**Background**

A builder of simulators and vibration rigs supplies university and industry laboratories. They need to move a simulator seat or a piece of equipment in all directions, and also to turn it right round. The product is a floor-standing electric six-axis Stewart motion platform with a turntable on top.

**Goals**

- Carry 300 kg, centred, with its centre of mass up to 300 mm above the mounting face, and accelerate it sideways at 0.5 g.
- Move each way from mid height, one direction at a time: 130 mm in surge and sway, 125 mm in heave, 13° in roll, pitch and yaw. Reach 250 mm/s in a straight line.
- Turn the payload through 360° at 90°/s, with 110 N m continuous.
- Hold its pose with the power off.
- Stop to EN 60204-1 category 1, independently of the computer that works out the poses. No emergency stop or power loss may load the payload beyond 0.5 g.
- Allow greasing without dismantling.

**Constraints**

- Parked, the mounting face is at most 900 mm above the floor. The machine stands within a 1.9 m circle and weighs at most 250 kg.
- Existing payload adapters use eight M10 screws on a 350 mm circle.
- Supply is one 230 V, 32 A socket, with at most 5.8 kW drawn. Poses arrive by Ethernet.
- It works in a dry laboratory, on a concrete floor that may be drilled. Fingers must not reach hot or live parts.
- Volume is 60 a year, at a build cost of at most €15,000 each.
- The maker is a fabrication and machine shop. Its largest mill covers 1,000 x 500 mm in one setting. One fitter with a hoist assembles each machine, and there is no budget for moulds or casting patterns.

# The design

### What the legs must do

The payload alone puts 300 x 9.81 / (6 x 0.73) = 670 N on each parked leg, which stands 47° above level. Sideways acceleration and the high centre of mass add much more. I estimate 2.15 kN in the required poses and 2.75 kN at the worst mix of strokes, both to be tested. The brief asks for no such mix.

A leg never changes length faster than the platform moves in a straight line, so 250 mm/s at the leg is enough.

### Leg length against parked height

| Choice | For | Against | Verdict |
|---|---|---|---|
| Motor in line under the cylinder | One coupling | Longer leg | Chosen |
| Motor beside the cylinder | Shorter leg | Belt, two pulleys and a tensioner, six times | Height doesn't require it |
| Screw lead 5 mm | 250 mm/s at 3,000 rpm; 2.7 kN | No spare speed | Chosen |
| Screw lead 10 mm | 500 mm/s | 1.35 kN, below the 2.15 kN needed | Rejected |

The leg is 714 mm between pins when parked and has 250 mm of stroke. The mounting face then stands at 106 (base) + 47 + 519 (rise between pins) + 47 + 8 + 49 + 10 = 786 mm.

A 750 W servo gives 2π x 2.39 x 0.9 / 0.005 = 2.7 kN, and three times that, 8 kN, at peak. Its 3.2 N m brake holds 2π x 3.2 / 0.005 = 4.0 kN.

### Carrying thrust past the motor

Four 10 mm stainless tie rods bridge the motor between an end plate and the black plates above. At 8 kN each M6 end sees 2,000 / 20.1 = 100 MPa, about half the 190 MPa at which annealed 303 yields. The tightening torque has to be set so that the preload leaves room for this. The end plate stays 2.7 mm clear of the encoder, so no thrust enters the motor.

Two angular-contact bearings hold the screw both ways. Four acetal keys stop the piston turning in the extruded barrel. The rod therefore can't twist, and a bearing in its end lets the upper clevis do so.

Polyurethane buffers start 3 mm past each end of the stroke. At 1.7 kN/mm, 13 mm of squeeze absorbs 144 J. The motor's peak push brings 8 kN x 13 mm = 104 J, and I estimate 22 J for a loaded leg at full speed. On a sinking leg the payload adds 0.67 kN x 13 mm = 9 J. That makes 135 of the 144 J, too close for an estimate, so the buffers must be tested, and lengthened if they bottom.

### Joints that swing far enough

Ordinary spherical rod ends tilt about 15°. Here the lower pins need 30° each way, and the upper pins and lower swivels up to 45°. A cross between two forks would do, but needs a second fork at every joint. Instead an eye carries the pin, and its shank swivels in a round flange on two tapered roller bearings.

With a parked leg at 8 kN, the level force is 5.5 kN. The nearer bearing takes 5.5 x 76.5 / 32 = 13 kN, against a static rating of about 32 kN.

### Turning the payload right round

The legs give only some degrees of yaw, so the table has its own drive. A direct-drive torque motor would be simplest, but the cost aim rules it out. A 90 mm cycloidal reducer on the table's axis would give 78 N m, short of 110. I put it to one side, driving a 104-tooth ring gear through a 20-tooth pinion: 78 x 5.2 = 406 N m.

The total ratio is 37 x 5.2 = 192, so 90°/s needs 2,890 rpm. The drive limits torque to 330 N m to protect the teeth. A crossed-roller bearing takes the tilting load alone.

### Frames that a modest mill can finish

Cast frames would need patterns. Sawn tube, welded in jigs, needs none and keeps the mass down. The base uses 50 x 50 mm tube, mostly with 2 mm walls, in two tiers at the corners. The top uses 25 x 45 mm tube, and solid bar of the same size for the three inner rails that carry the turntable.

Both frames exceed the mill's reach, so each corner's two joint seats are bored in one setting after welding. Errors between corners are measured and entered in the controller.

The 10 mm centre plate runs out in arms under the inner rails. With 4 mm walls in these rails, I estimate a weld stress range of 31 MPa at 0.5 g, against an endurance limit of 33 MPa. EN 1993-1-9 asks a factor of 1.35 where a crack could drop the payload, which allows only 33 / 1.35 = 24 MPa. Solid rails raise the section modulus from 4.8 to 8.4 cm³. Being stiffer, they also draw up to 1.2 times the bending, so the range is 31 x 1.2 x 4.8 / 8.4 = 21 MPa. That is still close and must be tested. They cost 10 kg.

### Materials and processes

| Pieces | Material | Process | What it asks of the shape |
|---|---|---|---|
| Frame tubes, solid inner rails | S235 | Saw, weld | Straight cuts and mitres |
| Decks, pads, centre plate | S235; centre plate S355 | Laser, then machine after welding | Each seat open to a cutter after welding |
| Joint flanges, eyes | C45; 42CrMo4 | Turn, mill, drill | Round bodies |
| Pins | 16MnCr5 | Turn, harden, grind | Plain cylinder, one slot |
| Clevises | C45 | Mill | Cut from flat bar |
| Barrels | 6063-T6 | Extrude, saw, machine ends | Bore, keyways and switch slots in one section |
| Motor and barrel plates, housings, caps, pistons | 6061-T6 | Mill or turn | Main mating diameters in one setting |
| Push rods | C45 | Turn, grind, chrome | Thread inside both ends |
| Ring gear, pinion | 42CrMo4; 16MnCr5 | Turn, hob | Clear run-out for the hob |
| Box, lid, resistor shelf and cover | DC01 | Laser, fold | Open corners, holes clear of bends |

Motors, screws, bearings, reducer and switchgear are bought.

### Power, stopping and moving cables

One seven-axis drive replaces seven single ones. It needs one mains feed and lets falling legs feed rising ones. Surplus energy goes to a resistor under a slotted cover. All legs at rating deliver 6 x 2,700 x 0.25 = 4.05 kW, and the table 0.17 kW, leaving about 1.6 kW for losses.

The stop button reaches a safety relay, not the controller board. The drive ramps the legs to rest in 0.1 s; after 1 s the relay removes power and closes the brakes. Limit switches act on the relay at once.

Left to those switches, an overrunning leg would be braked at an estimated 1.3 g. So the drive's safety monitor starts the ramp first, when a leg is less than 0.08 s from its switch at its present speed: 0.05 s for the ramp's distance and 0.03 s to react. At 250 mm/s that is 20 mm, and the required poses stay 23 mm from a switch.

The top frame's harness hangs between a clamp under the centre plate and a post on the base. It is 710 mm long, where I estimate the furthest pose needs 685 mm. With so little slack it has to be tried in that pose, and made longer if it pulls.

### Building and greasing it

1. Weld, machine and coat the frames, then fit the joints.
2. Fit out the control box in the base, and build the six legs on the bench.
3. Pin the legs to the base and prop them.
4. Build the turntable on the top frame, hang it on the hoist, and pin the legs one by one.
5. Connect the cables, set the zeros, and test limits, brakes and stops.

Every eye has two grease nipples. A plug in each barrel opens onto the parked piston and, a little way out, onto the ball nut. The turntable bearing has a nipple underneath, and its teeth are greased through a hole in the centre plate.

### Check against the brief

| Target | Verdict |
|---|---|
| 300 kg at 0.5 g | To be tested: the inner rails' welds, at an estimated 21 of the 24 MPa allowed, and the legs with their motors guarded. The required poses ask 2.15 kN of the 2.7 kN rating; the worst mix of strokes asks 2.75 kN, just past it |
| Travel and tilt | Met; strokes stay between 26 and 228 of 250 mm, even with 15° of roll or pitch |
| 250 mm/s | Met, without reserve: 3,000 / 60 x 5 = 250 mm/s |
| 360°, 90°/s, 110 N m | Met; 2,890 of the motor's 3,000 rpm, and 1.27 x 192 = 244 N m before losses |
| Hold with power off | Met; 4.0 kN a leg, where even the worst mix of strokes at 0.5 g asks 2.75 kN, and 250 N m at the table, against 110 N m |
| Category 1 stop | Circuit provides it; to be tested |
| At most 0.5 g in any stop | Missed on power loss, if a limit switch's lead breaks, or if the safety monitor or the ramp fails: the brakes give an estimated 1.3 g. The normal ramp gives 0.25 g from 250 mm/s in a straight line, and the monitor starts it before a leg overruns. Before release, that ramp must also start at a power loss, with drive and relay on a buffered supply that lasts until the brakes have closed; how much energy it must store has to be worked out. For a broken lead, or a failed monitor or ramp, brakes that grip gradually, yet stop a sinking leg short of its buffer, have to be worked out, and the payload's g measured in all four cases, and when the monitor stops an overrunning leg |
| Greasing | Met; only a small plug comes out of each barrel |
| Parked height 900 mm | Met, 786 mm |
| 1.9 m circle | Met, 1.68 m over the foot plates |
| Concrete floor | Each foot plate has two holes for M14 anchors; the pull on these, also when the brakes give 1.3 g, has to be worked out |
| 250 kg | To be tested on the scales; estimates run from 195 to 222 kg, without the motor guards and the buffered supply |
| Eight M10 on 350 mm | Met |
| 32 A, 5.8 kW | To be tested. The drive's intake limit of 32 A lets 32 x 230 = 7.4 kW through, so it must first be lowered until the whole machine draws at most 5.8 kW |
| Ethernet | Met |
| Hot and live parts | Missed at the motors: at its rating a servo gets too hot to touch, so before release all seven need perforated guards, which cost some cooling. How open these must be for the motors to keep their rating has to be worked out and tried. Slots of 4 and 5 mm keep fingers from live parts and the resistor; how hot its cover, the guards, the motors inside them and the plates and reducer they are bolted to get at full load is to be tested |
| €15,000 | Not costed; sawn tube, the geared table and the shared drive serve it. Parts and labour have to be priced for 60 a year, with the extrusion die for the barrels |

The model lacks the motor guards, the buffered supply and the brakes that grip gradually.

One weakness comes with these joints. A few extreme mixes of strokes bring a leg almost square to the top frame, where its twist and upper swivel become one axis. No mechanical stop prevents this. The drive's safety monitor does, by watching weighted sums of the strokes. That is the price of simple joints, and the hazard stays open until the monitor has been shown to stop the platform in time, from full speed and in every mode.

design.py (build123d, millimetres) builds the pieces and their assembly, and ends with product, the parts list, where each made piece names the folder of its shop programs. Its other words: bodies: what moves as one, the first standing still; joins: how the copies of a body hold; joints: a tree, each at 0 in the pose drawn; loops: pins that close a linkage; couples: gears, screws, belts and cables; cables: drawn only; order: each copy with the way it comes from, and how far; show: about six seconds of the product at work; beside: lies by the product; carries: the load of its use; yearly: how many are made in a year; spec: the ratings, loads, sizes and flows of such a product; drives: what moves each axis; tools: tool points with their payload. Part 1 of 4:

FILE: design.py
"""Six-axis Stewart motion platform with in-line servo cylinders and a turntable, parked."""
import math

from build123d import *


# Shop sizes
EDGE, THREAD_EDGE = 0.5, 1  # lead-in chamfers
PILOT_PLAY, RUN_PLAY, PRESS = 0.05, 0.04, 0.05
BEARING_FIT = 0.01  # seats M6, journals m5
PITCH = {3: 0.5, 4: 0.7, 5: 0.8, 6: 1, 8: 1.25, 10: 1.5}
CLEAR = {3: 3.4, 4: 4.5, 5: 5.5, 6: 6.6, 8: 9}
M5_SEAT = (9.5, 5.4)  # counterbore of an M5 cap screw in a bought part
SINK = {5: 11.2, 6: 13.4, 8: 17.9}  # ISO 10642 heads
CLINCH = {3: (4.2, 6.3, 1.5), 4: (5.4, 7.9, 2)}  # self-clinching nuts: hole, diameter, height
RIVET_NUT, RIVET_BULGE = (7, 9.5), (9, 1.5)  # M5, flush head, as set: hole and length; diameter and height
FINE = 1.5  # pitch of the ring and rod threads
RELIEF = 3

# Base frame; a place is a distance from the centre, toward a corner or a side
BASE_TUBE = (50, 50, 2, 3)  # width, height, wall, corner radius
INNER_TUBE = (*BASE_TUBE[:2], 1.5, 3)  # these carry only the box and the resistor
BEARER_TUBE, BEARER_AT, BASE_EARTH = (40, 30, 2, 3), 220, 105  # under the control box
BASE_CORNER, BASE_SIDE = 770, 502
CROSS_AT, INNER_AT = 560, 340
FOOT_FRONT, FOOT_BACK, FOOT_TIP, FOOT_T = 775, 580, 835, 6
ANCHOR_D, ANCHOR_PAIR, ANCHOR_AT = 16, 153, 811
DECK_T, TOE_LAP, FOOT_LAP = 8, 30, 15
POST_TUBE, POST_AT, POST_R, POST_TOP = (25, 2.5), 450, 50, 394  # holds the moving harness clear of the resistor
BASE_H = FOOT_T + 2 * BASE_TUBE[1]

# Top frame
TOP_TUBE = (25, 45, 2, 3)
WEB_BAR = (*TOP_TUBE[:2], 0, 1)  # solid, as the inner rails carry the whole payload
TOP_CORNER, TOP_SIDE = 566, 365
BRACE_AT, WEB_AT, TIE_AT = 400, 225, 208
PAD_FRONT, PAD_BACK, PAD_SIDE, PAD_T = 554, 412, 353, 8
PAD_DRAINS, DRAIN_D = [(-112, -441), (112, -441), (0, -524)], 24
CENTRE_T, CENTRE_LAP, GUARD_D, GUARD_T, TOP_EARTH, HANGER_AT = 10, 10, 400, 1.5, (-10, 160), (122, 184)
ARM_L, ARM_W, ARM_BLEND = 520, 15, 40  # the plate runs on under each inner rail: at 0.5 g the welds end in 21 MPa of stress range, under the 24 that their endurance limit allows

# Where the legs stand
LOW_AT, LOW_PAIR = 657, 147
UP_AT, UP_PAIR = 471, 96
LEG = 714  # pin to pin when parked
STROKE, LEAD = 250, 5

# Universal joint: z = 0 on the deck or pad
PIN_H, PIN_D, PIN_OUT = 47, 16, 7
PIN_GROUND, EAR_BORE = PIN_D - 0.005, PIN_D - 0.025  # h5 as the needles' raceway, pressed into R7 ears
FLANGE_D, FLANGE_T, FLANGE_PCD = 84, 8, 70
CUP_D, CUP_DEPTH, CUP_BORE = 56, 37, 41
HUB_CAP, HUB_CAP_BEAD = (6, 8, 0.8), 51  # pressed steel: how far it enters the bore, how far it stands out, its wall
SWIVEL_BEARING, SWIVEL_CUP, SWIVEL_SEATS = (25, 47, 15), 11.5, (-18, -9)  # two 32005 X back to back, their load centres 32 apart
SKIRT_D, SKIRT_TOP, SKIRT_BLEND, SKIRT_GAP = 52, 11, 3, 0.5
EYE_D, EYE_W, EYE_FLATS = 44, 27.5, 17
EYE_COLLAR, EYE_END, SHANK_FILLET = 32, -42.5, 0.5
SPACER, SPACER_GROOVE = (25.2, 29.5), 27
NECK_NIPPLE_AT, GREASE_WAY_D, SHANK_PLUG, SHANK_TAP = 19, 3, 8, 10  # feeds the swivel bearings, from under the leg
NEEDLE, NEEDLE_SEAT, NEEDLE_PLAY = (16, 22, 22), 21.98, 0.025  # HK1622 in an N6 seat
THRUST_WASHER, WASHER_SEAT = (18, 30, 2.75), (29.96, 2.5)  # GS81103, and the recess that it is pressed into
KM5, THIN_NUT = (25, 38, 7), (14, 21, 7)  # DIN 981, and ISO 4035 M14 x 1
MB5, TAB_W, TAB_TO, TAB_PLAY = (32, 42, 1.25), 5, 10.5, 0.2  # DIN 5406: rim, over the tabs, thickness; the slots of nut and shank
CLEVIS_W, CLEVIS_GAP, CLEVIS_THROAT, CLEVIS_BASE, CLEVIS_ROOT = 50, 28.2, 30, 42, 1
LOW_CLEVIS_BASE = 40  # the end plate lies on it, 2.7 clear of the motor's encoder cap, which so takes no thrust
CLEVIS_SCREWS = (39, 28)
KEEPER_L, KEEPER_W, KEEPER_T, KEEPER_FROM, KEEPER_AT, KEEPER_PAIR = 27, 16, 3, 5, 14, 14
KEEPER_PLAY, NIPPLE_SEAT, NIPPLE_TAP = 0.6, 21, 5

# Cylinder: z = 0 at the lower pin
CAGE_W, CAGE_CHAMFER, END_PLATE_T, END_PLATE_R = 100, 5, 8, 4
TIE_D, TIE_SQUARE, TIE_LOW = 10, 84, 30
TIE_HIGH, TIE_KEY = 194, 3
BARREL_PLATE_AT, MOTOR_PLATE_T, BARREL_PLATE_T = 182, 16, 16
COLLAR_PROUD = 0.3  # the two plates stand this far apart, more than their tolerances, so that the tie rods clamp the housing's collar
MOTOR_SUNK, POCKET_W, POCKET_R = 7, 81, 10
BARREL_W, BARREL_R, BARREL_L, BARREL_SQUARE = 75, 10, 430, 56.5  # ISO 15552 profile
BARREL_BORE, REGISTER_D, BORE_PLAY, CAP_SPIGOT = 63, 64, 0.1, 18
SLOT_AT, SLOT_D, SLOT_DEEP, SLOT_W = 13, 4.2, 3, 2.6  # C-slots for 4 mm switches
RIB_AT, RIB_DEEP = 24, 0.8
KEYWAY_W, KEYWAY_TO = 8.3, 35
BREATHER_AT, BREATHER_HEAD = 228, (12, 3)
GREASE_PLUG_HEAD = (8, 2)
CAP_T, ROD_D = 10, 45
ROD_BORE, ROD_L, ROD_THREAD, ROD_SPIGOT, ROD_VENT_AT = 37, 315, 40, 12, 20
HOUSING_PILOT, HOUSING_PILOT_L, HOUSING_COLLAR, HOUSING_COLLAR_T, HOUSING_ROOM = 56, 6, 67, 5, 44
SCREW_BEARING, SCREW_SEAT, SEAT_BORE = (15, 35, 11), 246, 31  # 7202 B
RING_D, RING_BORE, RING_T = 40, 24, 8
HUB_D, HUB_L, JAW_L, HUB_AT = 40, 17, 14, 190
CLAMP_AT, CLAMP_SEAT, ACCESS_D = 14.5, 4, 10  # the hubs' clamp screws
SCREW_D, SCREW_STUB, SCREW_FLATS = 20, 10, (17, 7)
SHAFT_KEY, SHAFT_KEY_SUNK = (14, 3), 1.8  # DIN 6885; the bearings and their nut pass over it
NUT_D, NUT_L, NUT_FLANGE, NUT_FLANGE_T, NUT_PCD, NUT_AT = 34, 46, 57, 12, 45, 293  # FSI 20-5T3: 20 x 5, three circuits, round flange
PISTON_D, PISTON_SHOULDER, PISTON_GROOVE = 62, 22, (50, 16.5, 18.5)  # the groove leads grease to all four keys
BAND_D, BAND_SEAT, BAND_W, BAND_GRIP = 62.7, 53, 6, 0.1  # 0.2 play once pressed on, so that it bears before the rod cocks in its bush
KEY_L, KEY_W, KEY_T, KEY_R, KEY_FLOOR = 15, 8, 8, 2, 26.7  # four, greased: 0.4 MPa and 0.1 MPa m/s at the rated torque and speed
MAGNET, MAGNET_PCD, MAGNET_ANGLE, GLUE_GAP = (3, 12), 55, 22, 0.1  # a rod under each switch: 6 mT there, and over its 2.8 mT for 5 each way
SWITCH_PAST = 6  # so a switch opens 1 past the stroke, before the buffer is met
GUIDE_D, GUIDE_L, GUIDE_CLEAR = 36.4, 7, 2
BUSH, BUSH_PLAY, WIPER_D, WIPER_L, LIP_PRESS = (ROD_D, 50, 20), 0.06, 55, 7, 0.3  # ISO 3547, PTFE-lined, which runs dry
BUFFER, BUFFER_SEAT = (47, 57, 30), (48, 3)  # polyurethane, 95 Shore A, 1.7 kN a mm, stretched 2 % onto its seat
OVERRUN, SQUEEZE = 3, 13  # past each end of the stroke to its buffer, and into it: 144 J, where a loaded leg at full speed brings 22 J and 8 kN of push 104 J
HEAD_BEARING, HEAD_GAP = (15, 35, 15.9), 1  # 3202
STUD_D, STUD_COLLAR, STUD_KEY = 16, 21, 8
LOCK_AT = 11  # set screws in the barrel plate

# Servo motor, 80 mm flange
MOTOR_W, MOTOR_PCD = 80, 90
MOTOR_PILOT, MOTOR_SHAFT, MOTOR_SHAFT_L = 70, 19, 35
LEG_MOTOR = (94, 122, 66, 106)  # short frame, with its brake: to the end of the body and of the encoder, to the power and the encoder plug
TABLE_MOTOR = (70, 100, 20, 54)  # flat type
ENCODER_W, ENCODER_CHAMFER, ENCODER_PCD, ENCODER_FOOT, CASE_SCREW_AT = 64, 12, 65, 8, (36, -21)
FLUTE_W, FLUTE_DEEP, FLUTE_PITCH = 4, 1, 11
LEG_PLUGS, TABLE_PLUGS = (17, 64, 64), (25, 104, 88)  # diameter; how far the power and the encoder plug stand from the axis

# Turntable: z = 0 under the top frame's tubes
DISC_D, DISC_T, DISC_AT = 405, 10, 49
PAYLOAD_PCD = 350
MODULE, GEAR_TEETH, PINION_TEETH, BACKLASH, ROOT_R, TOOTH_EDGE = 2.5, 104, 20, 0.2, 1.2, 1
GEAR_AT, GEAR_FACE, GEAR_HUB, GEAR_RECESS, GEAR_WEB, GEAR_BORE, DISC_PCD = 10, 26, 250, 214, 8, 128, 232
GEAR_HOLLOW, GEAR_HOLLOW_TO = 240, 24
ROLLER_BEARING, ROLLER_PCDS = (80, 165, 22), (97, 147)  # RU124G: the inner ring counterbored from above, the outer from below
PEDESTAL_D, PEDESTAL_T, PEDESTAL_PILOT, PEDESTAL_BORE, PEDESTAL_SPIGOT = 114, 8, 70, 46, 16
SPOT_D, SPOT_DEPTH = 124, 1  # the seats of pedestal and reducer, faced after welding
SPOT_R = 1  # the rim of the pedestal's seat, where the payload bends the plate to and fro
GREASE_D, GREASE_ANGLE = 10, 210  # a hole under the teeth, through which they are greased as the table turns
PINION_AT, PINION_W, PINION_BORE, PINION_KEY = 8, 28, 20, (6, 12.8)  # DIN 6885 key
REDUCER_W, REDUCER_L, REDUCER_PILOT, REDUCER_PCD, REDUCER_RATIO = 90, 88, 80, 100, 37
DRIVE_ANGLE = 35
HOME_AT, HOME_ANGLE, HOME_D = 102, 75, 12

# Control box: x along the left rail, z = 0 under its floor
BOX_L, BOX_W, BOX_H, BOX_ANGLE, BOX_OFFSET = 500, 390, 118, -60, -120
SHEET, THIN, BEND_R = 2, 1.5, 2
LID_PLAY, LID_SCREW_AT = 0.2, 130  # the walls are slit at the corners, and spring against the lid
LID_LIP, LID_SCREW_DOWN = 15, 10  # deep enough for holes clear of the bend
BOX_SCREWS = (460, 350)
FAN_AT, FAN_Z, FAN_W, FAN_CUT = 112, 52, 90, 80
HANDLE, HANDLE_CUT, HANDLE_SCREWS, HANDLE_Z = (92, 40), (76, 28), (85, 33), 74
HATCH, HATCH_CUT, HATCH_SCREWS, HATCH_AT = (88, 46), (64, 26), (78, 36), (97, 77)
RATING_PLATE, RATING_SCREWS, RATING_AT = (78, 48), (70, 40), (5, 72)
LAMP_AT, BUTTON_AT, COUPLER_AT, PANEL_D, COUPLER_D = (-172, 85), (-216, 85), (-186, 58), 16, 20
CORD_GLANDS, CORD_Z, MAINS_GLAND_D, CORD_GLAND_D, MAINS_D, CORD_D = (123, 160), 33, 20, 16, 11, 8
RESISTOR_GLAND_X, RESISTOR_GLAND_Z = 38, 26
VENT, VENT_PITCH, VENTS, VENT_Z = (70, 5), 12, (4, 5), 72
DRIVE, DRIVE_MIDDLE, DRIVE_EAR, DRIVE_SCREW_PAIR, DRIVE_SINK = (280, 220, 100), (-25, -45), 12, 140, 44
SOCKET, SOCKET_PITCH, SOCKET_ROWS = (24, 35, 13), 30, (56, 74, 92)  # with its plug in
AISLE_AT, WRAP_GLANDS, WRAP_GLAND_D = 150, (15, 105, 150, 60), 32
WRAP_D = 19
WRAP_CLAMP, WRAP_CLAMP_PAIR, WRAP_CLAMP_SEAT, WELD_PLATE_T, WELD_NUT = (30, 50, 36), 33, 24, 3, (10, 6)  # DIN 3015-1, size 3
RAIL_X, RAIL_FROM, RAIL_L, RAIL_H = 180, -187, 280, 7.5  # EN 60715, 35 x 7.5
SUPPLY, SUPPLY_EAR, SUPPLY_STEP, SUPPLY_AT = (159, 97, 30), 12, 14, (-108, 142)
BOARD, BOARD_SCREWS, BOARD_AT, BOARD_T, BOARD_UP = (58, 170), (50, 162), (-214, -15), 1.6, 10
EARTH_AT, LID_EARTH, SHELF_EARTH = (185, 160), (182, 150), (-150, 55)

# Braking resistor under its slotted cover, beside the box
COVER_L, COVER_TOP, COVER_FOOT, COVER_H, COVER_FLANGE, COVER_OFFSET = 440, 110, 164, 96, 18, 247
COVER_SLOT, COVER_PITCH, COVER_SIDE_PITCH, COVER_SCREW_AT = (376, 4), 19, 26, 150
SHELF_SCREWS, RESISTOR, RESISTOR_SCREWS = (418, 80), (350, 60, 60), 376

CREAM = "#dcd5b4 paint"
UP = (Align.CENTER, Align.CENTER, Align.MIN)
DOWN = (Align.CENTER, Align.CENTER, Align.MAX)


# ---------------------------------------------------------------- sketching aids

def polar(r, angle):
    return r * math.cos(math.radians(angle)), r * math.sin(math.radians(angle))


def circle_of(d, count, start=0):
    return [polar(d / 2, start + k * 360 / count) for k in range(count)]


def corners_of(length, width=None):
    return [(x * length / 2, y * (width or length) / 2) for x, y in ((1, 1), (-1, 1), (-1, -1), (1, -1))]


def half(at, limit):
    """Half the length of a line that lies so far from the centre, between the two lines at 60 degrees to it."""
    return (limit - at / 2) / math.cos(math.radians(30))


def trapezoid(front, back, side):
    return [(half(front, side), -front), (half(back, side), -back), (-half(back, side), -back), (-half(front, side), -front)]


def stepped(z, *steps, inside=False):
    """A turned contour (radius, z) from z upward. A step is (diameter, z of its end[, chamfer]); edges that stand out are chamfered."""
    way, points = (-1 if inside else 1), []
    for k, (d, end, *own) in enumerate(steps):
        before, after = (way * (d - steps[j][0]) / 2 if 0 <= j < len(steps) else math.inf for j in (k - 1, k + 1))
        first, last = (max(0, min(own[0] if own else EDGE, rise)) for rise in (before, after))
        points += [(d / 2 - way * first, z), (d / 2, z + first), (d / 2, end - last), (d / 2 - way * last, end)]
        z = end
    return [p for k, p in enumerate(points) if k == 0 or math.dist(p, points[k - 1]) > 1e-6]


def half_section(outside, inside=None):
    with BuildSketch(Plane.XZ) as sketch:
        Polygon(*(inside or [(0, outside[0][1]), (0, outside[-1][1])])[::-1], *outside, align=None)
    return sketch.sketch


def groove(d, z0, z1, depth):
    """The section of a groove with its floor at diameter d; depth is negative in a bore."""
    return half_section([(max(d / 2, d / 2 + depth), z) for z in (z0, z1)], [(min(d / 2, d / 2 + depth), z) for z in (z0, z1)])


def tap_drill_depth(d, depth):
    return depth + 3 * PITCH[d]


def tapped(d, depth):
    """Blind tapped holes down from the current locations."""
    Cylinder(d / 2, depth, align=DOWN, mode=Mode.SUBTRACT)
    Cylinder((d - PITCH[d]) / 2, tap_drill_depth(d, depth), align=DOWN, mode=Mode.SUBTRACT)


def drilled(d, depth):
    Cylinder(d / 2, depth, align=DOWN, mode=Mode.SUBTRACT)


def bent_strip(plane, points, thickness, radius):
    """The section of a strip that is bent along the given middle line."""
    with BuildSketch(plane) as sketch:
        with BuildLine():
            middle = FilletPolyline(*points, radius=radius + thickness / 2)
        trace(middle, line_width=thickness)
    return sketch.sketch


def thread(male, d, pitch, z0, z1, x=0, y=0):
    return {"male": male, "d": d, "pitch": pitch, "from": [x, y, z0], "to": [x, y, z1]}


# ---------------------------------------------------------------- frames

def tube(section, length, start, end):
    """Section along x, solid if its wall is 0, its ends mitred by start and end degrees."""
    width, height, wall, radius = section
    with BuildPart() as part:
        with BuildSketch(Plane.YZ):
            RectangleRounded(width, height, radius)
            if wall:
                RectangleRounded(width - 2 * wall, height - 2 * wall, radius - wall, mode=Mode.SUBTRACT)
        extrude(amount=length / 2 + 2 * width, both=True)
        with BuildSketch():
            reach = width / 2 + 1
            Polygon(*[(x + math.tan(math.radians(mitre)) * y, y) for x, mitre, y in (
                (-length / 2, start, -reach), (length / 2, end, -reach), (length / 2, end, reach), (-length / 2, start, reach))], align=None)
        extrude(amount=height, both=True, mode=Mode.INTERSECT)
    return part.part


# Middle lines of the tubes
BASE_HALF, TOP_HALF = BASE_TUBE[0] / 2, TOP_TUBE[0] / 2
RAIL_LINE, CORNER_LINE, CROSS_LINE, INNER_LINE = BASE_SIDE - BASE_HALF, BASE_CORNER - BASE_HALF, CROSS_AT + BASE_HALF, INNER_AT + BASE_HALF
TOE_LINE, HEEL_LINE = FOOT_FRONT - BASE_HALF, FOOT_BACK + BASE_HALF
TOP_RAIL_LINE, TOP_CORNER_LINE = TOP_SIDE - TOP_HALF, TOP_CORNER - TOP_HALF
BRACE_LINE, WEB_LINE, TIE_LINE = BRACE_AT + TOP_HALF, WEB_AT + TOP_HALF, TIE_AT + TOP_HALF
BEARER_END = 2 * (INNER_AT - BEARER_AT * math.cos(math.radians(30)))
BEARER_MIDDLE = (BEARER_END - INNER_AT) / 2

# Cutting list: section, length on the middle line, mitres
BASE_RAIL = (BASE_TUBE, 2 * half(RAIL_LINE, CORNER_LINE), 30, -30)
BASE_CORNER_TUBE = (BASE_TUBE, 2 * half(CORNER_LINE, RAIL_LINE), 30, -30)
CROSS_TUBE = (BASE_TUBE, 2 * half(CROSS_LINE, BASE_SIDE - BASE_TUBE[0]), -30, 30)
INNER_RAIL = (INNER_TUBE, 2 * half(INNER_LINE, CROSS_AT), -30, 30)
TOE_TUBE = (BASE_TUBE, 2 * half(TOE_LINE, RAIL_LINE), 30, -30)
HEEL_TUBE = (BASE_TUBE, 2 * half(HEEL_LINE, RAIL_LINE), -60, 60)
SKIRT_TUBE = (BASE_TUBE, half(RAIL_LINE, TOE_LINE) - half(RAIL_LINE, HEEL_LINE), 30, -60)
FRONT_BEARER = (BEARER_TUBE, INNER_AT + BEARER_END, 0, 60)
REAR_BEARER = (BEARER_TUBE, INNER_AT + BEARER_END, 0, -60)
TOP_RAIL = (TOP_TUBE, 2 * half(TOP_RAIL_LINE, TOP_CORNER_LINE), 30, -30)
TOP_CORNER_TUBE = (TOP_TUBE, 2 * half(TOP_CORNER_LINE, TOP_RAIL_LINE), 30, -30)
TOP_BRACE = (TOP_TUBE, 2 * half(BRACE_LINE, TOP_SIDE - TOP_TUBE[0]), -30, 30)
TOP_INNER_RAIL = (WEB_BAR, 2 * half(WEB_LINE, BRACE_AT), -30, 30)
TOP_TIE = (TOP_TUBE, 2 * half(TIE_LINE, WEB_AT), -30, 30)


def make_base_rail():
    return tube(*BASE_RAIL)


def make_base_corner_tube():
    return tube(*BASE_CORNER_TUBE)


def make_cross_tube():
    return tube(*CROSS_TUBE)


def make_inner_rail():
    return tube(*INNER_RAIL)


def make_toe_tube():
    return tube(*TOE_TUBE)


def make_heel_tube():
    return tube(*HEEL_TUBE)


def make_skirt_tube():
    return tube(*SKIRT_TUBE)


def bearer_holes(side):
    """For the control box, the resistor shelf and, behind, the frame's earth; side is 1 in front and -1 behind."""
    return [(offset + way * width / 2 - BEARER_MIDDLE, side * (BEARER_AT - length / 2))
            for offset, (length, width) in ((BOX_OFFSET, BOX_SCREWS), (COVER_OFFSET, SHELF_SCREWS)) for way in (-1, 1)] + [(BASE_EARTH - BEARER_MIDDLE, 0)] * (side < 0)


def bearer(cut, side):
    with BuildPart() as part:
        add(tube(*cut))
        with Locations(Pos(0, 0, BEARER_TUBE[1] / 2)), Locations(*bearer_holes(side)):
            drilled(RIVET_NUT[0], 2 * BEARER_TUBE[2])
    return part.part


def make_front_bearer():
    return bearer(FRONT_BEARER, 1)


def make_rear_bearer():
    return bearer(REAR_BEARER, -1)


POST_FOOT = (0, CROSS_AT, BASE_H - BASE_HALF)


def make_harness_post():
    """It stands off the inner face of a cross tube, and the weld plate closes its top."""
    d, wall = POST_TUBE
    with BuildPart() as part:
        with BuildLine() as middle:
            FilletPolyline(POST_FOOT, (0, POST_AT, POST_FOOT[2]), (0, POST_AT, POST_TOP), radius=POST_R)
        with BuildSketch(Plane(POST_FOOT, z_dir=(0, -1, 0))):
            Circle(d / 2)
            Circle(d / 2 - wall, mode=Mode.SUBTRACT)
        sweep(path=middle.wire())
    return part.part


def make_top_rail():
    return tube(*TOP_RAIL)


def make_top_corner_tube():
    return tube(*TOP_CORNER_TUBE)


def make_top_brace():
    return tube(*TOP_BRACE)


def make_top_inner_rail():
    return tube(*TOP_INNER_RAIL)


def make_top_tie():
    return tube(*TOP_TIE)


def make_foot_plate():
    with BuildPart() as part:
        with BuildSketch():
            Polygon(*trapezoid(FOOT_TIP, FOOT_BACK, BASE_SIDE), align=None)
            with Locations((0, -ANCHOR_AT)), GridLocations(ANCHOR_PAIR, 0, 2, 1):
                Circle(ANCHOR_D / 2, mode=Mode.SUBTRACT)  # M14 floor anchors
            Polygon(*trapezoid(FOOT_FRONT - TOE_LAP, FOOT_BACK + FOOT_LAP, BASE_SIDE - FOOT_LAP), align=None, mode=Mode.SUBTRACT)
        extrude(amount=FOOT_T)
    return part.part


FLANGE_HOLES = circle_of(FLANGE_PCD, 6)
LOW_SEATS = [(way * LOW_PAIR / 2, -LOW_AT) for way in (-1, 1)]
UP_SEATS = [(way * UP_PAIR / 2, -UP_AT) for way in (-1, 1)]


def joint_plate(outline, thickness, seats):
    """A plate under z = 0 with the seats of two joint flanges."""
    with BuildPart() as part:
        with BuildSketch():
            Polygon(*outline, align=None)
        extrude(amount=-thickness)
        with Locations(*seats):
            CounterSinkHole(CUP_D / 2, CUP_D / 2 + EDGE, counter_sink_angle=90)
            with Locations(*FLANGE_HOLES):
                drilled(6, thickness)
    return part.part


def make_deck():
    return joint_plate(trapezoid(BASE_CORNER - BASE_TUBE[0], CROSS_AT + BASE_TUBE[0], BASE_SIDE - BASE_TUBE[0]), DECK_T, LOW_SEATS)


def make_pad():
    with BuildPart() as part:
        add(joint_plate(trapezoid(PAD_FRONT, PAD_BACK, PAD_SIDE), PAD_T, UP_SEATS))
        with Locations(*PAD_DRAINS):
            drilled(DRAIN_D, PAD_T)  # the corner pocket drains through these
    return part.part


DRIVE_AT = polar(MODULE * (GEAR_TEETH + PINION_TEETH) / 2, DRIVE_ANGLE)
REDUCER_HOLES = [(DRIVE_AT[0] + x, DRIVE_AT[1] + y) for x, y in circle_of(REDUCER_PCD, 4, DRIVE_ANGLE + 45)]
INNER_RING_HOLES, OUTER_RING_HOLES = (circle_of(d, 10) for d in ROLLER_PCDS)
HOME, GREASE_HOLE = polar(HOME_AT, HOME_ANGLE), polar(MODULE * GEAR_TEETH / 2, GREASE_ANGLE)

WRAP_CLAMP_HOLES = [(0, way * WRAP_CLAMP_PAIR / 2) for way in (-1, 1)]
HANGER_HOLES = [(HANGER_AT[0] + x, HANGER_AT[1] + y) for x, y in WRAP_CLAMP_HOLES]


def make_centre_plate():
    with BuildPart() as part:
        with BuildSketch() as outline:
            RegularPolygon(WEB_LINE + ARM_W / 2, 3, major_radius=False, rotation=90)
            RegularPolygon(TIE_AT + CENTRE_LAP, 3, major_radius=False, rotation=-90, mode=Mode.INTERSECT)
            with PolarLocations(WEB_LINE, 3, start_angle=-90):
                SlotOverall(ARM_L, ARM_W, rotation=90)
            fillet(outline.vertices().sort_by_distance((0, 0))[:6], ARM_BLEND)
        extrude(amount=-CENTRE_T)
        for d, places in (
            (PEDESTAL_PILOT, [(0, 0)]), (REDUCER_PILOT, [DRIVE_AT]), (CLEAR[6], REDUCER_HOLES), (5, [*INNER_RING_HOLES, TOP_EARTH]), (6, HANGER_HOLES), (HOME_D, [HOME]), (GREASE_D, [GREASE_HOLE]),
        ):
            with Locations(*places):
                drilled(d, CENTRE_T)
        with Locations((*DRIVE_AT, SPOT_DEPTH - CENTRE_T)):
            drilled(SPOT_D, SPOT_DEPTH)
        with BuildSketch(Plane.XZ) as seat:
            with Locations((0, -SPOT_DEPTH)):
                Rectangle(SPOT_D / 2, CENTRE_T, align=Align.MIN)
            fillet(seat.vertices().sort_by_distance((SPOT_D / 2, -SPOT_DEPTH))[0], SPOT_R)
        revolve(axis=Axis.Z, mode=Mode.SUBTRACT)
    return part.part


# ---------------------------------------------------------------- universal joint

SWIVEL_LOW, SWIVEL_TOP = SWIVEL_SEATS[0] - SWIVEL_BEARING[2], SWIVEL_SEATS[1] + SWIVEL_BEARING[2]
CUP_SEAT = SWIVEL_BEARING[1] - BEARING_FIT
FLANGE_OUT = stepped(-CUP_DEPTH, (CUP_D - PILOT_PLAY, 0, 1), (FLANGE_D, FLANGE_T))
FLANGE_IN = stepped(-CUP_DEPTH, (CUP_SEAT, SWIVEL_SEATS[0]), (CUP_BORE, SWIVEL_SEATS[1]), (CUP_SEAT, FLANGE_T), inside=True)


def make_joint_flange():
    with BuildPart() as part:
        revolve(half_section(FLANGE_OUT, FLANGE_IN), Axis.Z)
        with Locations(Pos(0, 0, FLANGE_T)), Locations(*FLANGE_HOLES):
            drilled(CLEAR[6], FLANGE_T)
    return part.part


SPANNER_D, SPANNER_DEPTH, RING_RECESS = 3, 3, 1
SPANNER_HOLES = circle_of((RING_D + RING_BORE) / 2 - 1, 2)
RING_OUT, RING_IN = stepped(0, (RING_D, RING_T, THREAD_EDGE)), stepped(0, (SEAT_BORE, RING_RECESS, 0), (RING_BORE, RING_T), inside=True)
RING_THREAD = thread(True, RING_D, FINE, 0, RING_T)


def make_bearing_ring():
    """Clamps a bearing's outer ring; its recess clears the inner one."""
    with BuildPart() as part:
        revolve(half_section(RING_OUT, RING_IN), Axis.Z)
        with Locations(Pos(0, 0, RING_T)), Locations(*SPANNER_HOLES):
            drilled(SPANNER_D, SPANNER_DEPTH)
    return part.part


# The upper cone is pressed on; the lower one slides, and the locknut clamps both against the spacer
EYE_JOURNAL = SWIVEL_BEARING[0] + BEARING_FIT
EYE_RELIEF = (KM5[0] - 2.2, SWIVEL_LOW + EDGE, SWIVEL_LOW + EDGE + RELIEF)
EYE_OUT = stepped(
    EYE_END, (KM5[0], SWIVEL_SEATS[1], THREAD_EDGE), (EYE_JOURNAL, SWIVEL_TOP), (EYE_COLLAR, FLANGE_T + SKIRT_GAP), (SKIRT_D, SKIRT_TOP), (EYE_D, PIN_H, 0))
EYE_IN = stepped(-EYE_W / 2, (WASHER_SEAT[0], WASHER_SEAT[1] - EYE_W / 2), (NEEDLE_SEAT, EYE_W / 2 - WASHER_SEAT[1]), (WASHER_SEAT[0], EYE_W / 2), inside=True)
ACROSS_EYE = Pos(0, 0, PIN_H) * Rot(0, 90, 0)
EYE_FILLETS = {(EYE_JOURNAL / 2, SWIVEL_TOP): SHANK_FILLET, (EYE_D / 2, SKIRT_TOP): SKIRT_BLEND}
EYE_THREAD = thread(True, KM5[0], FINE, EYE_END, EYE_RELIEF[1])
TAB_SLOT_L, TAB_SLOT = 2 * (EYE_RELIEF[2] + 1 - EYE_END), Plane((0, TAB_TO - TAB_PLAY, EYE_END), x_dir=(0, 0, 1), z_dir=(0, 1, 0))
HEAD_NIPPLE, NECK_NIPPLE = (Plane((0, way * NIPPLE_SEAT, z), z_dir=(0, way, 0)).location for way, z in ((1, PIN_H), (-1, NECK_NIPPLE_AT)))
SHANK_END, SHANK_WAY_L = Pos(0, 0, EYE_END) * Rot(180, 0, 0), NECK_NIPPLE_AT + GREASE_WAY_D / 2 - EYE_END
SHANK_OUTLET = Plane((KM5[0] / 2, 0, sum(SWIVEL_SEATS) / 2), z_dir=(1, 0, 0)).location


def make_eye():
    """The shank swivels in the flange, whose bore its skirt covers; the head carries the pin along x."""
    with BuildPart() as part:
        with BuildSketch(Plane.XZ) as section:
            with BuildLine():
                Polyline((0, PIN_H + EYE_D / 2), (0, EYE_END), *EYE_OUT)
                CenterArc((0, PIN_H), EYE_D / 2, 0, 90)
            make_face()
            for corner, radius in EYE_FILLETS.items():
                fillet(section.vertices().sort_by_distance(corner)[0], radius)
        revolve(axis=Axis.Z)
        revolve(groove(*EYE_RELIEF, 2), Axis.Z, mode=Mode.SUBTRACT)
        with Locations((0, 0, EYE_FLATS)), GridLocations(EYE_W + EYE_D, 0, 2, 1):
            Box(EYE_D, 2 * EYE_D, 2 * EYE_D, align=UP, mode=Mode.SUBTRACT)
        revolve(ACROSS_EYE * half_section(EYE_IN), Axis((0, 0, PIN_H), (1, 0, 0)), mode=Mode.SUBTRACT)
        with Locations(HEAD_NIPPLE, NECK_NIPPLE):
            Cylinder(5, 2, align=UP, mode=Mode.SUBTRACT)  # spot faces of the grease nipples
            tapped(6, NIPPLE_TAP)
            drilled(GREASE_WAY_D, NIPPLE_SEAT)
        with Locations(SHANK_END):
            drilled(SHANK_PLUG - PITCH[SHANK_PLUG], SHANK_WAY_L)  # leads grease down the shank
            drilled(SHANK_PLUG, SHANK_TAP)
        with Locations(SHANK_OUTLET):
            drilled(GREASE_WAY_D, KM5[0] / 2)  # and out between the cones
        with BuildSketch(TAB_SLOT):
            SlotOverall(TAB_SLOT_L, TAB_W)  # for the lock washer's tab
        extrude(amount=TAB_W, mode=Mode.SUBTRACT)
    return part.part


SPACER_L = SWIVEL_SEATS[1] - SWIVEL_SEATS[0]
SPACER_OUT, SPACER_IN = stepped(0, (SPACER[1], SPACER_L, 0.3)), stepped(0, (SPACER[0], SPACER_L, 0.3), inside=True)
SPACER_WAY = (SPACER_GROOVE, (SPACER_L - GREASE_WAY_D) / 2, (SPACER_L + GREASE_WAY_D) / 2)
SPACER_HOLE = Plane((SPACER[1] / 2, 0, SPACER_L / 2), z_dir=(1, 0, 0)).location


def make_cone_spacer():
    """Ground to suit its pair of bearings, for 0.02 of preload with the locknut at 60 N m."""
    with BuildPart() as part:
        revolve(half_section(SPACER_OUT, SPACER_IN), Axis.Z)
        revolve(groove(*SPACER_WAY, -2), Axis.Z, mode=Mode.SUBTRACT)
        with Locations(SPACER_HOLE):
            drilled(GREASE_WAY_D - 1, SPACER[1] / 2)
    return part.part


PIN_FROM, PIN_TO = -CLEVIS_W / 2, CLEVIS_W / 2 + PIN_OUT
PIN_SLOT = (CLEVIS_W / 2 - KEEPER_PLAY / 2, CLEVIS_W / 2 + KEEPER_T + KEEPER_PLAY / 2, KEEPER_FROM - KEEPER_PLAY / 2)


def pin_contour(stock=0):
    return stepped(PIN_FROM, (PIN_GROUND + 2 * stock, PIN_TO, 1 + stock))


def make_pin():
    with BuildPart() as part:
        revolve(half_section(pin_contour()), Axis.Z)
        with BuildSketch(Plane.XZ), Locations((PIN_SLOT[2], PIN_SLOT[0])):
            RectangleRounded(PIN_D, PIN_SLOT[1] - PIN_SLOT[0], EDGE, align=Align.MIN)  # round corners, for the quench
        extrude(amount=PIN_D, both=True, mode=Mode.SUBTRACT)
    return part.part


KEEPER_HOLES = [(KEEPER_AT, way * KEEPER_PAIR / 2) for way in (-1, 1)]


def make_keeper():
    """Axle holder after DIN 15058: it lies in the pin's slot."""
    with BuildPart() as part:
        with BuildSketch():
            with Locations((KEEPER_FROM + KEEPER_W / 2, 0)):
                RectangleRounded(KEEPER_W, KEEPER_L, 1.5)
            with Locations(*KEEPER_HOLES):
                Circle(CLEAR[4] / 2, mode=Mode.SUBTRACT)
        extrude(amount=KEEPER_T)
    return part.part


CLEVIS_HOLES = corners_of(*CLEVIS_SCREWS)
CLEVIS_TAP = 10
SET_SCREW_AT = (CLEVIS_THROAT + CLEVIS_BASE) / 2
SET_SCREW_FACE = Plane((0, -CLEVIS_W / 2, SET_SCREW_AT), z_dir=(0, -1, 0)).location
EAR_FACE = Plane((CLEVIS_W / 2, 0, 0), x_dir=(0, 0, 1), z_dir=(1, 0, 0))


def clevis(base):
    """The pin lies along x through the origin; the base is toward +z."""
    with BuildPart() as part:
        with BuildSketch(Plane.YZ):
            Circle(CLEVIS_W / 2)
            Rectangle(CLEVIS_W, base, align=(Align.CENTER, Align.MIN))
        extrude(amount=CLEVIS_W / 2, both=True)
        with BuildSketch(Plane.XZ), Locations((0, CLEVIS_THROAT)):
            RectangleRounded(CLEVIS_GAP, 2 * CLEVIS_W, CLEVIS_ROOT, align=(Align.CENTER, Align.MAX))
        extrude(amount=CLEVIS_W, both=True, mode=Mode.SUBTRACT)
        with BuildSketch(), Locations((0, -CLEVIS_W / 2)), GridLocations(CLEVIS_GAP, 0, 2, 1):
            RegularPolygon(EDGE, 4)
        revolve(axis=Axis.X, revolution_arc=180, mode=Mode.SUBTRACT)  # lead-in round the ears' inner edges
        with Locations(EAR_FACE):
            CounterSinkHole(EAR_BORE / 2, EAR_BORE / 2 + EDGE, counter_sink_angle=90)
            with Locations(*KEEPER_HOLES):
                drilled(4, (CLEVIS_W - CLEVIS_GAP) / 2 + 1)
    return part.part


def make_lower_clevis():
    with BuildPart() as part:
        add(clevis(LOW_CLEVIS_BASE))
        with Locations(Pos(0, 0, LOW_CLEVIS_BASE)), Locations(*CLEVIS_HOLES):
            tapped(6, CLEVIS_TAP)
    return part.part


def make_upper_clevis():
    with BuildPart() as part:
        add(clevis(CLEVIS_BASE))
        with Locations((0, 0, CLEVIS_BASE)):
            drilled(STUD_D, CLEVIS_BASE - CLEVIS_THROAT)  # M16 x 1.5
        with Locations(SET_SCREW_FACE):
            drilled(5, CLEVIS_W / 2)
    return part.part


# ---------------------------------------------------------------- cylinder

# Stations along the leg, parked
END_PLATE_TOP = LOW_CLEVIS_BASE + END_PLATE_T
COLLAR_AT = BARREL_PLATE_AT - COLLAR_PROUD
CAGE_TOP = COLLAR_AT - MOTOR_PLATE_T
MOTOR_FACE = CAGE_TOP + MOTOR_SUNK
BARREL_AT = BARREL_PLATE_AT + BARREL_PLATE_T
CAP_AT = BARREL_AT + BARREL_L
SCREW_END = HUB_AT + HUB_L + JAW_L
SCREW_SHOULDER = SCREW_SEAT + 2 * SCREW_BEARING[2]
HOUSING_TOP = SCREW_SHOULDER + RING_T
PISTON_AT = NUT_AT + NUT_FLANGE_T
PISTON_L = PISTON_SHOULDER + BUFFER_SEAT[1]
ROD_AT = PISTON_AT + PISTON_L
BUFFER_AT = NUT_AT - OVERRUN - BUFFER[2]
SCREW_TIP = ROD_AT + ROD_SPIGOT + STROKE + OVERRUN + SQUEEZE + GUIDE_CLEAR
HEAD_AT, HEAD_TOP = ROD_AT + ROD_L, LEG - CLEVIS_BASE - HEAD_GAP
HEAD_RING_AT = HEAD_TOP - RING_T
HEAD_SEAT = HEAD_RING_AT - HEAD_BEARING[2]
TIE_HOLES, BARREL_HOLES, MOTOR_HOLES = corners_of(TIE_SQUARE), corners_of(BARREL_SQUARE), circle_of(MOTOR_PCD, 4, 45)


def make_end_plate():
    with BuildPart() as part:
        with BuildSketch():
            RectangleRounded(CAGE_W, CAGE_W, END_PLATE_R)
        extrude(amount=END_PLATE_T)
        with Locations(Pos(0, 0, END_PLATE_T)):
            with Locations(*TIE_HOLES):
                Hole(CLEAR[6] / 2)
            with Locations(*CLEVIS_HOLES):
                CounterSinkHole(CLEAR[6] / 2, SINK[6] / 2, counter_sink_angle=90)
    return part.part


TIE_OUT = stepped(TIE_LOW, (6, END_PLATE_TOP, 0.7), (TIE_D, CAGE_TOP), (6, TIE_HIGH, 0.7))
TIE_THREADS = [thread(True, 6, PITCH[6], TIE_LOW, LOW_CLEVIS_BASE + 3), thread(True, 6, PITCH[6], TIE_HIGH, BARREL_PLATE_AT - 3)]


TIE_END, CHIP_ROOM = Pos(0, 0, TIE_LOW) * Rot(180, 0, 0), 1.5


def key_socket(end, key, depth):
    """A broached hexagon socket, with room for the chips under it."""
    with BuildPart() as socket:
        with BuildSketch(end):
            RegularPolygon(key / 2, 6, major_radius=False)
        extrude(amount=-depth)
        with Locations(end):
            Cylinder(key / 2, depth + CHIP_ROOM, align=DOWN)
    return socket.part


def make_tie_rod():
    with BuildPart() as part:
        revolve(half_section(TIE_OUT), Axis.Z)
        add(key_socket(TIE_END, TIE_KEY, TIE_KEY), mode=Mode.SUBTRACT)  # to drive it, and to hold it against its nut
    return part.part


def chamfered_square(width, corner):
    with BuildSketch() as sketch:
        Rectangle(width, width)
        chamfer(sketch.vertices(), corner)
    return sketch.sketch


MOTOR_RECESS, BARREL_SCREW_SEAT, COUNTERBORE = MOTOR_SUNK + 4, 7, 11
COLLAR_RECESS = (HOUSING_COLLAR + 0.4, HOUSING_COLLAR_T - COLLAR_PROUD)
CLIP_FACE, CLIP_TAP = Plane((-CAGE_W / 2, 0, MOTOR_RECESS), x_dir=(0, 1, 0), z_dir=(-1, 0, 0)).location, 10


def make_motor_plate():
    with BuildPart() as part:
        extrude(chamfered_square(CAGE_W, CAGE_CHAMFER), MOTOR_PLATE_T)
        with Locations(Rot(180, 0, 0)):
            Hole(HOUSING_PILOT / 2)
            drilled(MOTOR_PILOT, MOTOR_RECESS)  # pilot of the 80 mm servo flange
            for d, places in ((6, MOTOR_HOLES), (CLEAR[6], TIE_HOLES)):
                with Locations(*places):
                    Hole(d / 2)
        with BuildSketch():
            RectangleRounded(POCKET_W, POCKET_W, POCKET_R)
        extrude(amount=MOTOR_SUNK, mode=Mode.SUBTRACT)
        with Locations(CLIP_FACE):
            tapped(4, CLIP_TAP)
    return part.part


LOCK_HOLES = [Rot(0, 0, 90 * k) * Plane((CAGE_W / 2, -BARREL_SQUARE / 2, LOCK_AT), z_dir=(1, 0, 0)).location for k in range(4)]
LOCK_DEPTH = (CAGE_W - BARREL_SQUARE) / 2


def make_barrel_plate():
    with BuildPart() as part:
        extrude(chamfered_square(CAGE_W, CAGE_CHAMFER), BARREL_PLATE_T)
        with Locations(Rot(180, 0, 0)):
            CounterBoreHole(REGISTER_D / 2, COLLAR_RECESS[0] / 2, COLLAR_RECESS[1])
            with Locations(*BARREL_HOLES):
                CounterBoreHole(CLEAR[6] / 2, COUNTERBORE / 2, BARREL_SCREW_SEAT)
            with Locations(*TIE_HOLES):
                Hole(6 / 2)
        with Locations(*LOCK_HOLES):
            drilled(4, LOCK_DEPTH)  # set screws that lock the barrel's screws
    return part.part


HOUSING_AT = BARREL_PLATE_AT - HOUSING_PILOT_L
HOUSING_RELIEF = (RING_D + 0.4, SCREW_SHOULDER - 1, SCREW_SHOULDER - 1 + RELIEF)
HOUSING_OUT = stepped(
    HOUSING_AT, (HOUSING_PILOT - PILOT_PLAY, COLLAR_AT), (HOUSING_COLLAR, COLLAR_AT + HOUSING_COLLAR_T), (REGISTER_D - BORE_PLAY, BUFFER_AT, 1),
    (BUFFER_SEAT[0], BUFFER_AT + BUFFER_SEAT[1]), (ROD_D, HOUSING_TOP))  # the neck leaves the buffer room to bulge
HOUSING_IN = stepped(HOUSING_AT, (HOUSING_ROOM, SCREW_SEAT - 6), (SEAT_BORE, SCREW_SEAT), (SCREW_BEARING[1] - BEARING_FIT, HOUSING_RELIEF[1]), (RING_D, HOUSING_TOP), inside=True)
HOUSING_THREAD = thread(False, RING_D, FINE, HOUSING_TOP, HOUSING_RELIEF[2])


HOUSING_ACCESS = Plane((CLAMP_AT, 0, SCREW_END + HUB_L / 2), z_dir=(0, 1, 0)).location


def make_bearing_housing():
    with BuildPart() as part:
        revolve(half_section(HOUSING_OUT, HOUSING_IN), Axis.Z)
        revolve(groove(*HOUSING_RELIEF, -1), Axis.Z, mode=Mode.SUBTRACT)
        with Locations(HOUSING_ACCESS):
            Cylinder(ACCESS_D / 2, BARREL_BORE, align=UP, mode=Mode.SUBTRACT)  # for the coupling's clamp screw
    return part.part


BARREL_TAP, PORT_WALL = 16, BARREL_W / 2 - KEYWAY_TO
GREASE_AT = (PISTON_GROOVE[1] + PISTON_GROOVE[2]) / 2
BREATHER_PORT, GREASE_PORT = (Plane((-BARREL_W / 2, 0, z - BARREL_AT), z_dir=(-1, 0, 0)).location for z in (BREATHER_AT, PISTON_AT + GREASE_AT))
REGISTERS = [(0, HOUSING_TOP - BARREL_AT + 1), (BARREL_L - CAP_SPIGOT - 1, BARREL_L)]

def barrel_section():
    with BuildSketch() as sketch:
        RectangleRounded(BARREL_W, BARREL_W, BARREL_R)
        Circle(BARREL_BORE / 2, mode=Mode.SUBTRACT)
        for turn in (0, 90):
            RectangleRounded(KEYWAY_W, 2 * KEYWAY_TO, 0.5, rotation=turn, mode=Mode.SUBTRACT)
        with Locations(*BARREL_HOLES):
            Circle((6 - PITCH[6]) / 2, mode=Mode.SUBTRACT)
        with PolarLocations(BARREL_W / 2, 4):
            with GridLocations(0, 2 * SLOT_AT, 1, 2):
                Rectangle(2 * SLOT_DEEP, SLOT_W, mode=Mode.SUBTRACT)
                with Locations((-SLOT_DEEP, 0)):
                    Circle(SLOT_D / 2, mode=Mode.SUBTRACT)
            with GridLocations(0, 2 * RIB_AT, 1, 2):
                RegularPolygon(RIB_DEEP, 4, mode=Mode.SUBTRACT)  # V-lines
    return sketch.sketch


def make_barrel():
    with BuildPart() as part:
        extrude(barrel_section(), BARREL_L)
        with Locations(Rot(180, 0, 0), Pos(0, 0, BARREL_L)), Locations(*BARREL_HOLES):
            drilled(6, BARREL_TAP)
        for low, high in REGISTERS:
            with Locations((0, 0, high)):
                drilled(REGISTER_D, high - low)  # for the bearing housing and the cap
        with Locations(BREATHER_PORT):
            drilled(5, PORT_WALL + 1)
        with Locations(GREASE_PORT):
            drilled(5, PORT_WALL + 1)  # parked, a key shows here and a grease needle feeds all four; a little way out, the nut's grease hole does
    return part.part


CAP_SCREW_SEAT = 6
CAP_OUT = stepped(-CAP_SPIGOT, (REGISTER_D - BORE_PLAY, 0, 1), (100, CAP_T, 0))
CAP_IN = stepped(-CAP_SPIGOT, (BUSH[1], BUSH[2] - CAP_SPIGOT), (ROD_D + 3, CAP_T - WIPER_L, 0), (WIPER_D, CAP_T), inside=True)


def cap_outline():
    with BuildSketch() as sketch:
        RectangleRounded(BARREL_W, BARREL_W, BARREL_R + 0.5)
    return sketch.sketch


def make_front_cap():
    with BuildPart() as part:
        revolve(half_section(CAP_OUT, CAP_IN), Axis.Z)
        extrude(cap_outline(), CAP_SPIGOT, both=True, mode=Mode.INTERSECT)
        with Locations(Pos(0, 0, CAP_T)), Locations(*BARREL_HOLES):
            CounterBoreHole(CLEAR[6] / 2, COUNTERBORE / 2, CAP_SCREW_SEAT)
    return part.part


NUT_HOLES = circle_of(NUT_PCD, 6, 30)
PISTON_TAP = 12
SPIGOT_RELIEF = ROD_THREAD - 2.2
PISTON_OUT = stepped(0, (BAND_SEAT, BAND_W), (PISTON_D, PISTON_SHOULDER), (BUFFER_SEAT[0], PISTON_L), (ROD_THREAD, PISTON_L + ROD_SPIGOT, THREAD_EDGE))
PISTON_IN = stepped(0, (NUT_D, PISTON_L + ROD_SPIGOT), inside=True)
PISTON_RELIEF = (SPIGOT_RELIEF, PISTON_L, PISTON_L + RELIEF)
PISTON_THREAD = thread(True, ROD_THREAD, FINE, PISTON_L + ROD_SPIGOT, PISTON_L + RELIEF)
KEY_SEATS = [Plane((*polar(KEY_FLOOR, angle), BAND_W), x_dir=(0, 0, 1), z_dir=(*polar(1, angle), 0)) for angle in range(0, 360, 90)]
MAGNET_HOLES = [Pos(*polar(MAGNET_PCD / 2, 180 + way * MAGNET_ANGLE), PISTON_SHOULDER) for way in (-1, 1)]


def key_outline(width):
    """Its square end, on x = 0, stands against the guide band."""
    with BuildSketch() as sketch:
        Rectangle(KEY_L, width, align=(Align.MIN, Align.CENTER))
        fillet(sketch.vertices().group_by(Axis.X)[-1], KEY_R)
    return sketch.sketch


def make_piston():
    with BuildPart() as part:
        revolve(half_section(PISTON_OUT, PISTON_IN), Axis.Z)
        revolve(groove(*PISTON_RELIEF, 3), Axis.Z, mode=Mode.SUBTRACT)
        revolve(groove(*PISTON_GROOVE, KEY_T), Axis.Z, mode=Mode.SUBTRACT)
        with Locations(Rot(180, 0, 0)), Locations(*NUT_HOLES):
            tapped(5, PISTON_TAP)
        for seat in KEY_SEATS:
            extrude(seat * key_outline(KEY_W), KEY_T, mode=Mode.SUBTRACT)
        with Locations(*MAGNET_HOLES):
            drilled(MAGNET[0] + GLUE_GAP, MAGNET[1])
    return part.part


BAND_OUT = stepped(0, (BAND_D, BAND_W))
BAND_IN = stepped(0, (BAND_SEAT - BAND_GRIP, BAND_W), inside=True)


def make_guide_band():
    """Pressed on the piston, between the keys and the nut's flange; it alone runs in the bore."""
    with BuildPart() as part:
        revolve(half_section(BAND_OUT, BAND_IN), Axis.Z)
    return part.part


KEY_HOLE = Pos(GREASE_AT - BAND_W, 0, KEY_T)


def make_guide_key():
    with BuildPart() as part:
        extrude(key_outline(KEY_W + PRESS), KEY_T)
        with Locations(KEY_HOLE):
            drilled(GREASE_WAY_D, KEY_T)
    return part.part


GUIDE_SOCKET = 4
GUIDE_OUT = stepped(0, (GUIDE_D, GUIDE_L))
GUIDE_IN = stepped(0, (SCREW_STUB, GUIDE_SOCKET), (CLEAR[5], GUIDE_L, 0), inside=True)
GUIDE_VENTS = circle_of(27, 2)


def make_tip_guide():
    """Steadies the screw's tip in the rod; buffer and cap stop the piston before it reaches the guide."""
    with BuildPart() as part:
        revolve(half_section(GUIDE_OUT, GUIDE_IN), Axis.Z)
        with Locations(Pos(0, 0, GUIDE_L)), Locations(*GUIDE_VENTS):
            drilled(3, GUIDE_L)  # air passes the guide
    return part.part


ROD_TAP, ROD_RELIEF_D = ROD_SPIGOT + 1, ROD_THREAD + 0.4
ROD_IN = stepped(0, (ROD_THREAD, ROD_TAP + RELIEF), (ROD_BORE, ROD_L - ROD_TAP - RELIEF, 0), (ROD_THREAD, ROD_L), inside=True)
ROD_RELIEFS = [(ROD_RELIEF_D, z, z + RELIEF) for z in (ROD_TAP, ROD_L - ROD_TAP - RELIEF)]
ROD_THREADS = [thread(False, ROD_THREAD, FINE, 0, ROD_TAP), thread(False, ROD_THREAD, FINE, ROD_L, ROD_L - ROD_TAP)]
ROD_OUT = stepped(0, (ROD_D - 2 * RUN_PLAY, ROD_L))
ROD_VENT = Plane((ROD_D / 2, 0, ROD_VENT_AT), z_dir=(1, 0, 0)).location


def make_push_rod():
    with BuildPart() as part:
        revolve(half_section(ROD_OUT, ROD_IN), Axis.Z)
        for relief in ROD_RELIEFS:
            revolve(groove(*relief, -1), Axis.Z, mode=Mode.SUBTRACT)
        with Locations(ROD_VENT):
            drilled(3, ROD_D / 2)  # vents the rod into the barrel
    return part.part


HEAD_GROOVE = (SPIGOT_RELIEF, HEAD_AT - RELIEF, HEAD_AT)
HEAD_RELIEF = (RING_D + 0.4, HEAD_RING_AT - 1, HEAD_RING_AT - 1 + RELIEF)
HEAD_D, HOOK_D, HOOK_DEPTH = ROD_D - 0.2, 5, 3.5
HOOK_HOLE = Plane((-HEAD_D / 2, 0, HEAD_AT + HOOK_D), z_dir=(-1, 0, 0)).location
HEAD_OUT = stepped(HEAD_AT - ROD_SPIGOT, (ROD_THREAD, HEAD_AT, THREAD_EDGE), (HEAD_D, HEAD_TOP))
HEAD_IN = stepped(HEAD_AT - ROD_SPIGOT, (SEAT_BORE, HEAD_SEAT), (HEAD_BEARING[1] - BEARING_FIT, HEAD_RELIEF[1]), (RING_D, HEAD_TOP), inside=True)
HEAD_THREADS = [thread(True, ROD_THREAD, FINE, HEAD_AT - ROD_SPIGOT, HEAD_GROOVE[1]), thread(False, RING_D, FINE, HEAD_TOP, HEAD_RELIEF[2])]


def make_rod_head():
    """Holds the bearing that lets the upper clevis twist on the keyed rod."""
    with BuildPart() as part:
        revolve(half_section(HEAD_OUT, HEAD_IN), Axis.Z)
        revolve(groove(*HEAD_GROOVE, 2), Axis.Z, mode=Mode.SUBTRACT)
        revolve(groove(*HEAD_RELIEF, -1), Axis.Z, mode=Mode.SUBTRACT)
        with Locations(HOOK_HOLE):
            drilled(HOOK_D, HOOK_DEPTH)  # for a DIN 1810 B pin spanner
    return part.part


STUD_AT, STUD_SHOULDER, STUD_TOP = HEAD_SEAT - THIN_NUT[2] - 2, LEG - CLEVIS_BASE, LEG - CLEVIS_THROAT + 1
STUD_OUT = stepped(STUD_AT, (THIN_NUT[0], HEAD_SEAT + 1, 0.7), (HEAD_BEARING[0] + BEARING_FIT, HEAD_RING_AT), (STUD_COLLAR, STUD_SHOULDER), (STUD_D, STUD_TOP, THREAD_EDGE))
STUD_GROOVES = [(THIN_NUT[0] - 1.6, HEAD_SEAT - 1, HEAD_SEAT + 1), (STUD_D - 2.2, STUD_SHOULDER, STUD_SHOULDER + RELIEF)]
STUD_THREADS = [thread(True, THIN_NUT[0], 1, STUD_AT, STUD_GROOVES[0][1]), thread(True, STUD_D, FINE, STUD_TOP, STUD_GROOVES[1][2])]
STUD_SOCKET = 6


def make_swivel_stud():
    with BuildPart() as part:
        revolve(half_section(STUD_OUT), Axis.Z)
        for cut in STUD_GROOVES:
            revolve(groove(*cut, 2), Axis.Z, mode=Mode.SUBTRACT)
        add(key_socket(Pos(0, 0, STUD_TOP), STUD_KEY, STUD_SOCKET), mode=Mode.SUBTRACT)
    return part.part


def washer(bore, d, thickness):
    with BuildPart() as part:
        with BuildSketch():
            Circle(d / 2)
            Circle(bore / 2, mode=Mode.SUBTRACT)
        extrude(amount=thickness)
    return part.part


def make_lower_buffer():
    return washer(*BUFFER)


def make_upper_buffer():
    return washer(*BUFFER)


# ---------------------------------------------------------------- turntable

def toothed(teeth):
    """Involute spur gear of 20 degrees, with a tooth on +x."""
    pitch = MODULE * teeth / 2
    base, root, tip = pitch * math.cos(math.radians(20)), pitch - 1.25 * MODULE, pitch + MODULE
    involute = lambda r: math.degrees(math.tan(math.acos(base / r)) - math.acos(base / r))
    flank = lambda r: math.degrees((math.pi * MODULE / 2 - BACKLASH / 2) / (2 * pitch)) + involute(pitch) - involute(max(r, base))
    low, step = max(root, base), 360 / teeth
    with BuildSketch() as sketch:
        with BuildLine():
            for turn in (k * step for k in range(teeth)):
                for way in (-1, 1):
                    ThreePointArc(*[polar(r, turn + way * flank(r)) for r in (low, pitch, tip)])
                    if low > root:
                        Line(*[polar(r, turn + way * flank(r)) for r in (root, low)])
                ThreePointArc(*[polar(tip, turn + way * flank(tip)) for way in (-1, 0, 1)])
                ThreePointArc(*[polar(root, turn + angle) for angle in (flank(root), step / 2, step - flank(root))])
        make_face()
        if low > root:
            fillet(sketch.vertices().filter_by(lambda v: math.hypot(v.X, v.Y) < root + 0.01), ROOT_R)
    return sketch.sketch


ROLLER_TOP = PEDESTAL_T + ROLLER_BEARING[2]
GEAR_OUT = stepped(GEAR_AT, (MODULE * (GEAR_TEETH + 2), GEAR_AT + GEAR_FACE, TOOTH_EDGE), (GEAR_HUB, DISC_AT))
GEAR_IN = stepped(GEAR_AT, (GEAR_HOLLOW, GEAR_HOLLOW_TO), (ROLLER_BEARING[1] + RUN_PLAY, ROLLER_TOP), (GEAR_BORE, ROLLER_TOP + GEAR_WEB), (GEAR_RECESS, DISC_AT), inside=True)
DISC_TAP, DOWEL_D, DOWEL_IN, DOWEL_ANGLE, MARK_D, MARK_DEPTH = 13, 6, 9, 22.5, 18, 5
DISC_HOLES, DOWEL_HOLES, PAYLOAD_HOLES = circle_of(DISC_PCD, 8), circle_of(DISC_PCD, 2, DOWEL_ANGLE), circle_of(PAYLOAD_PCD, 8, 22.5)
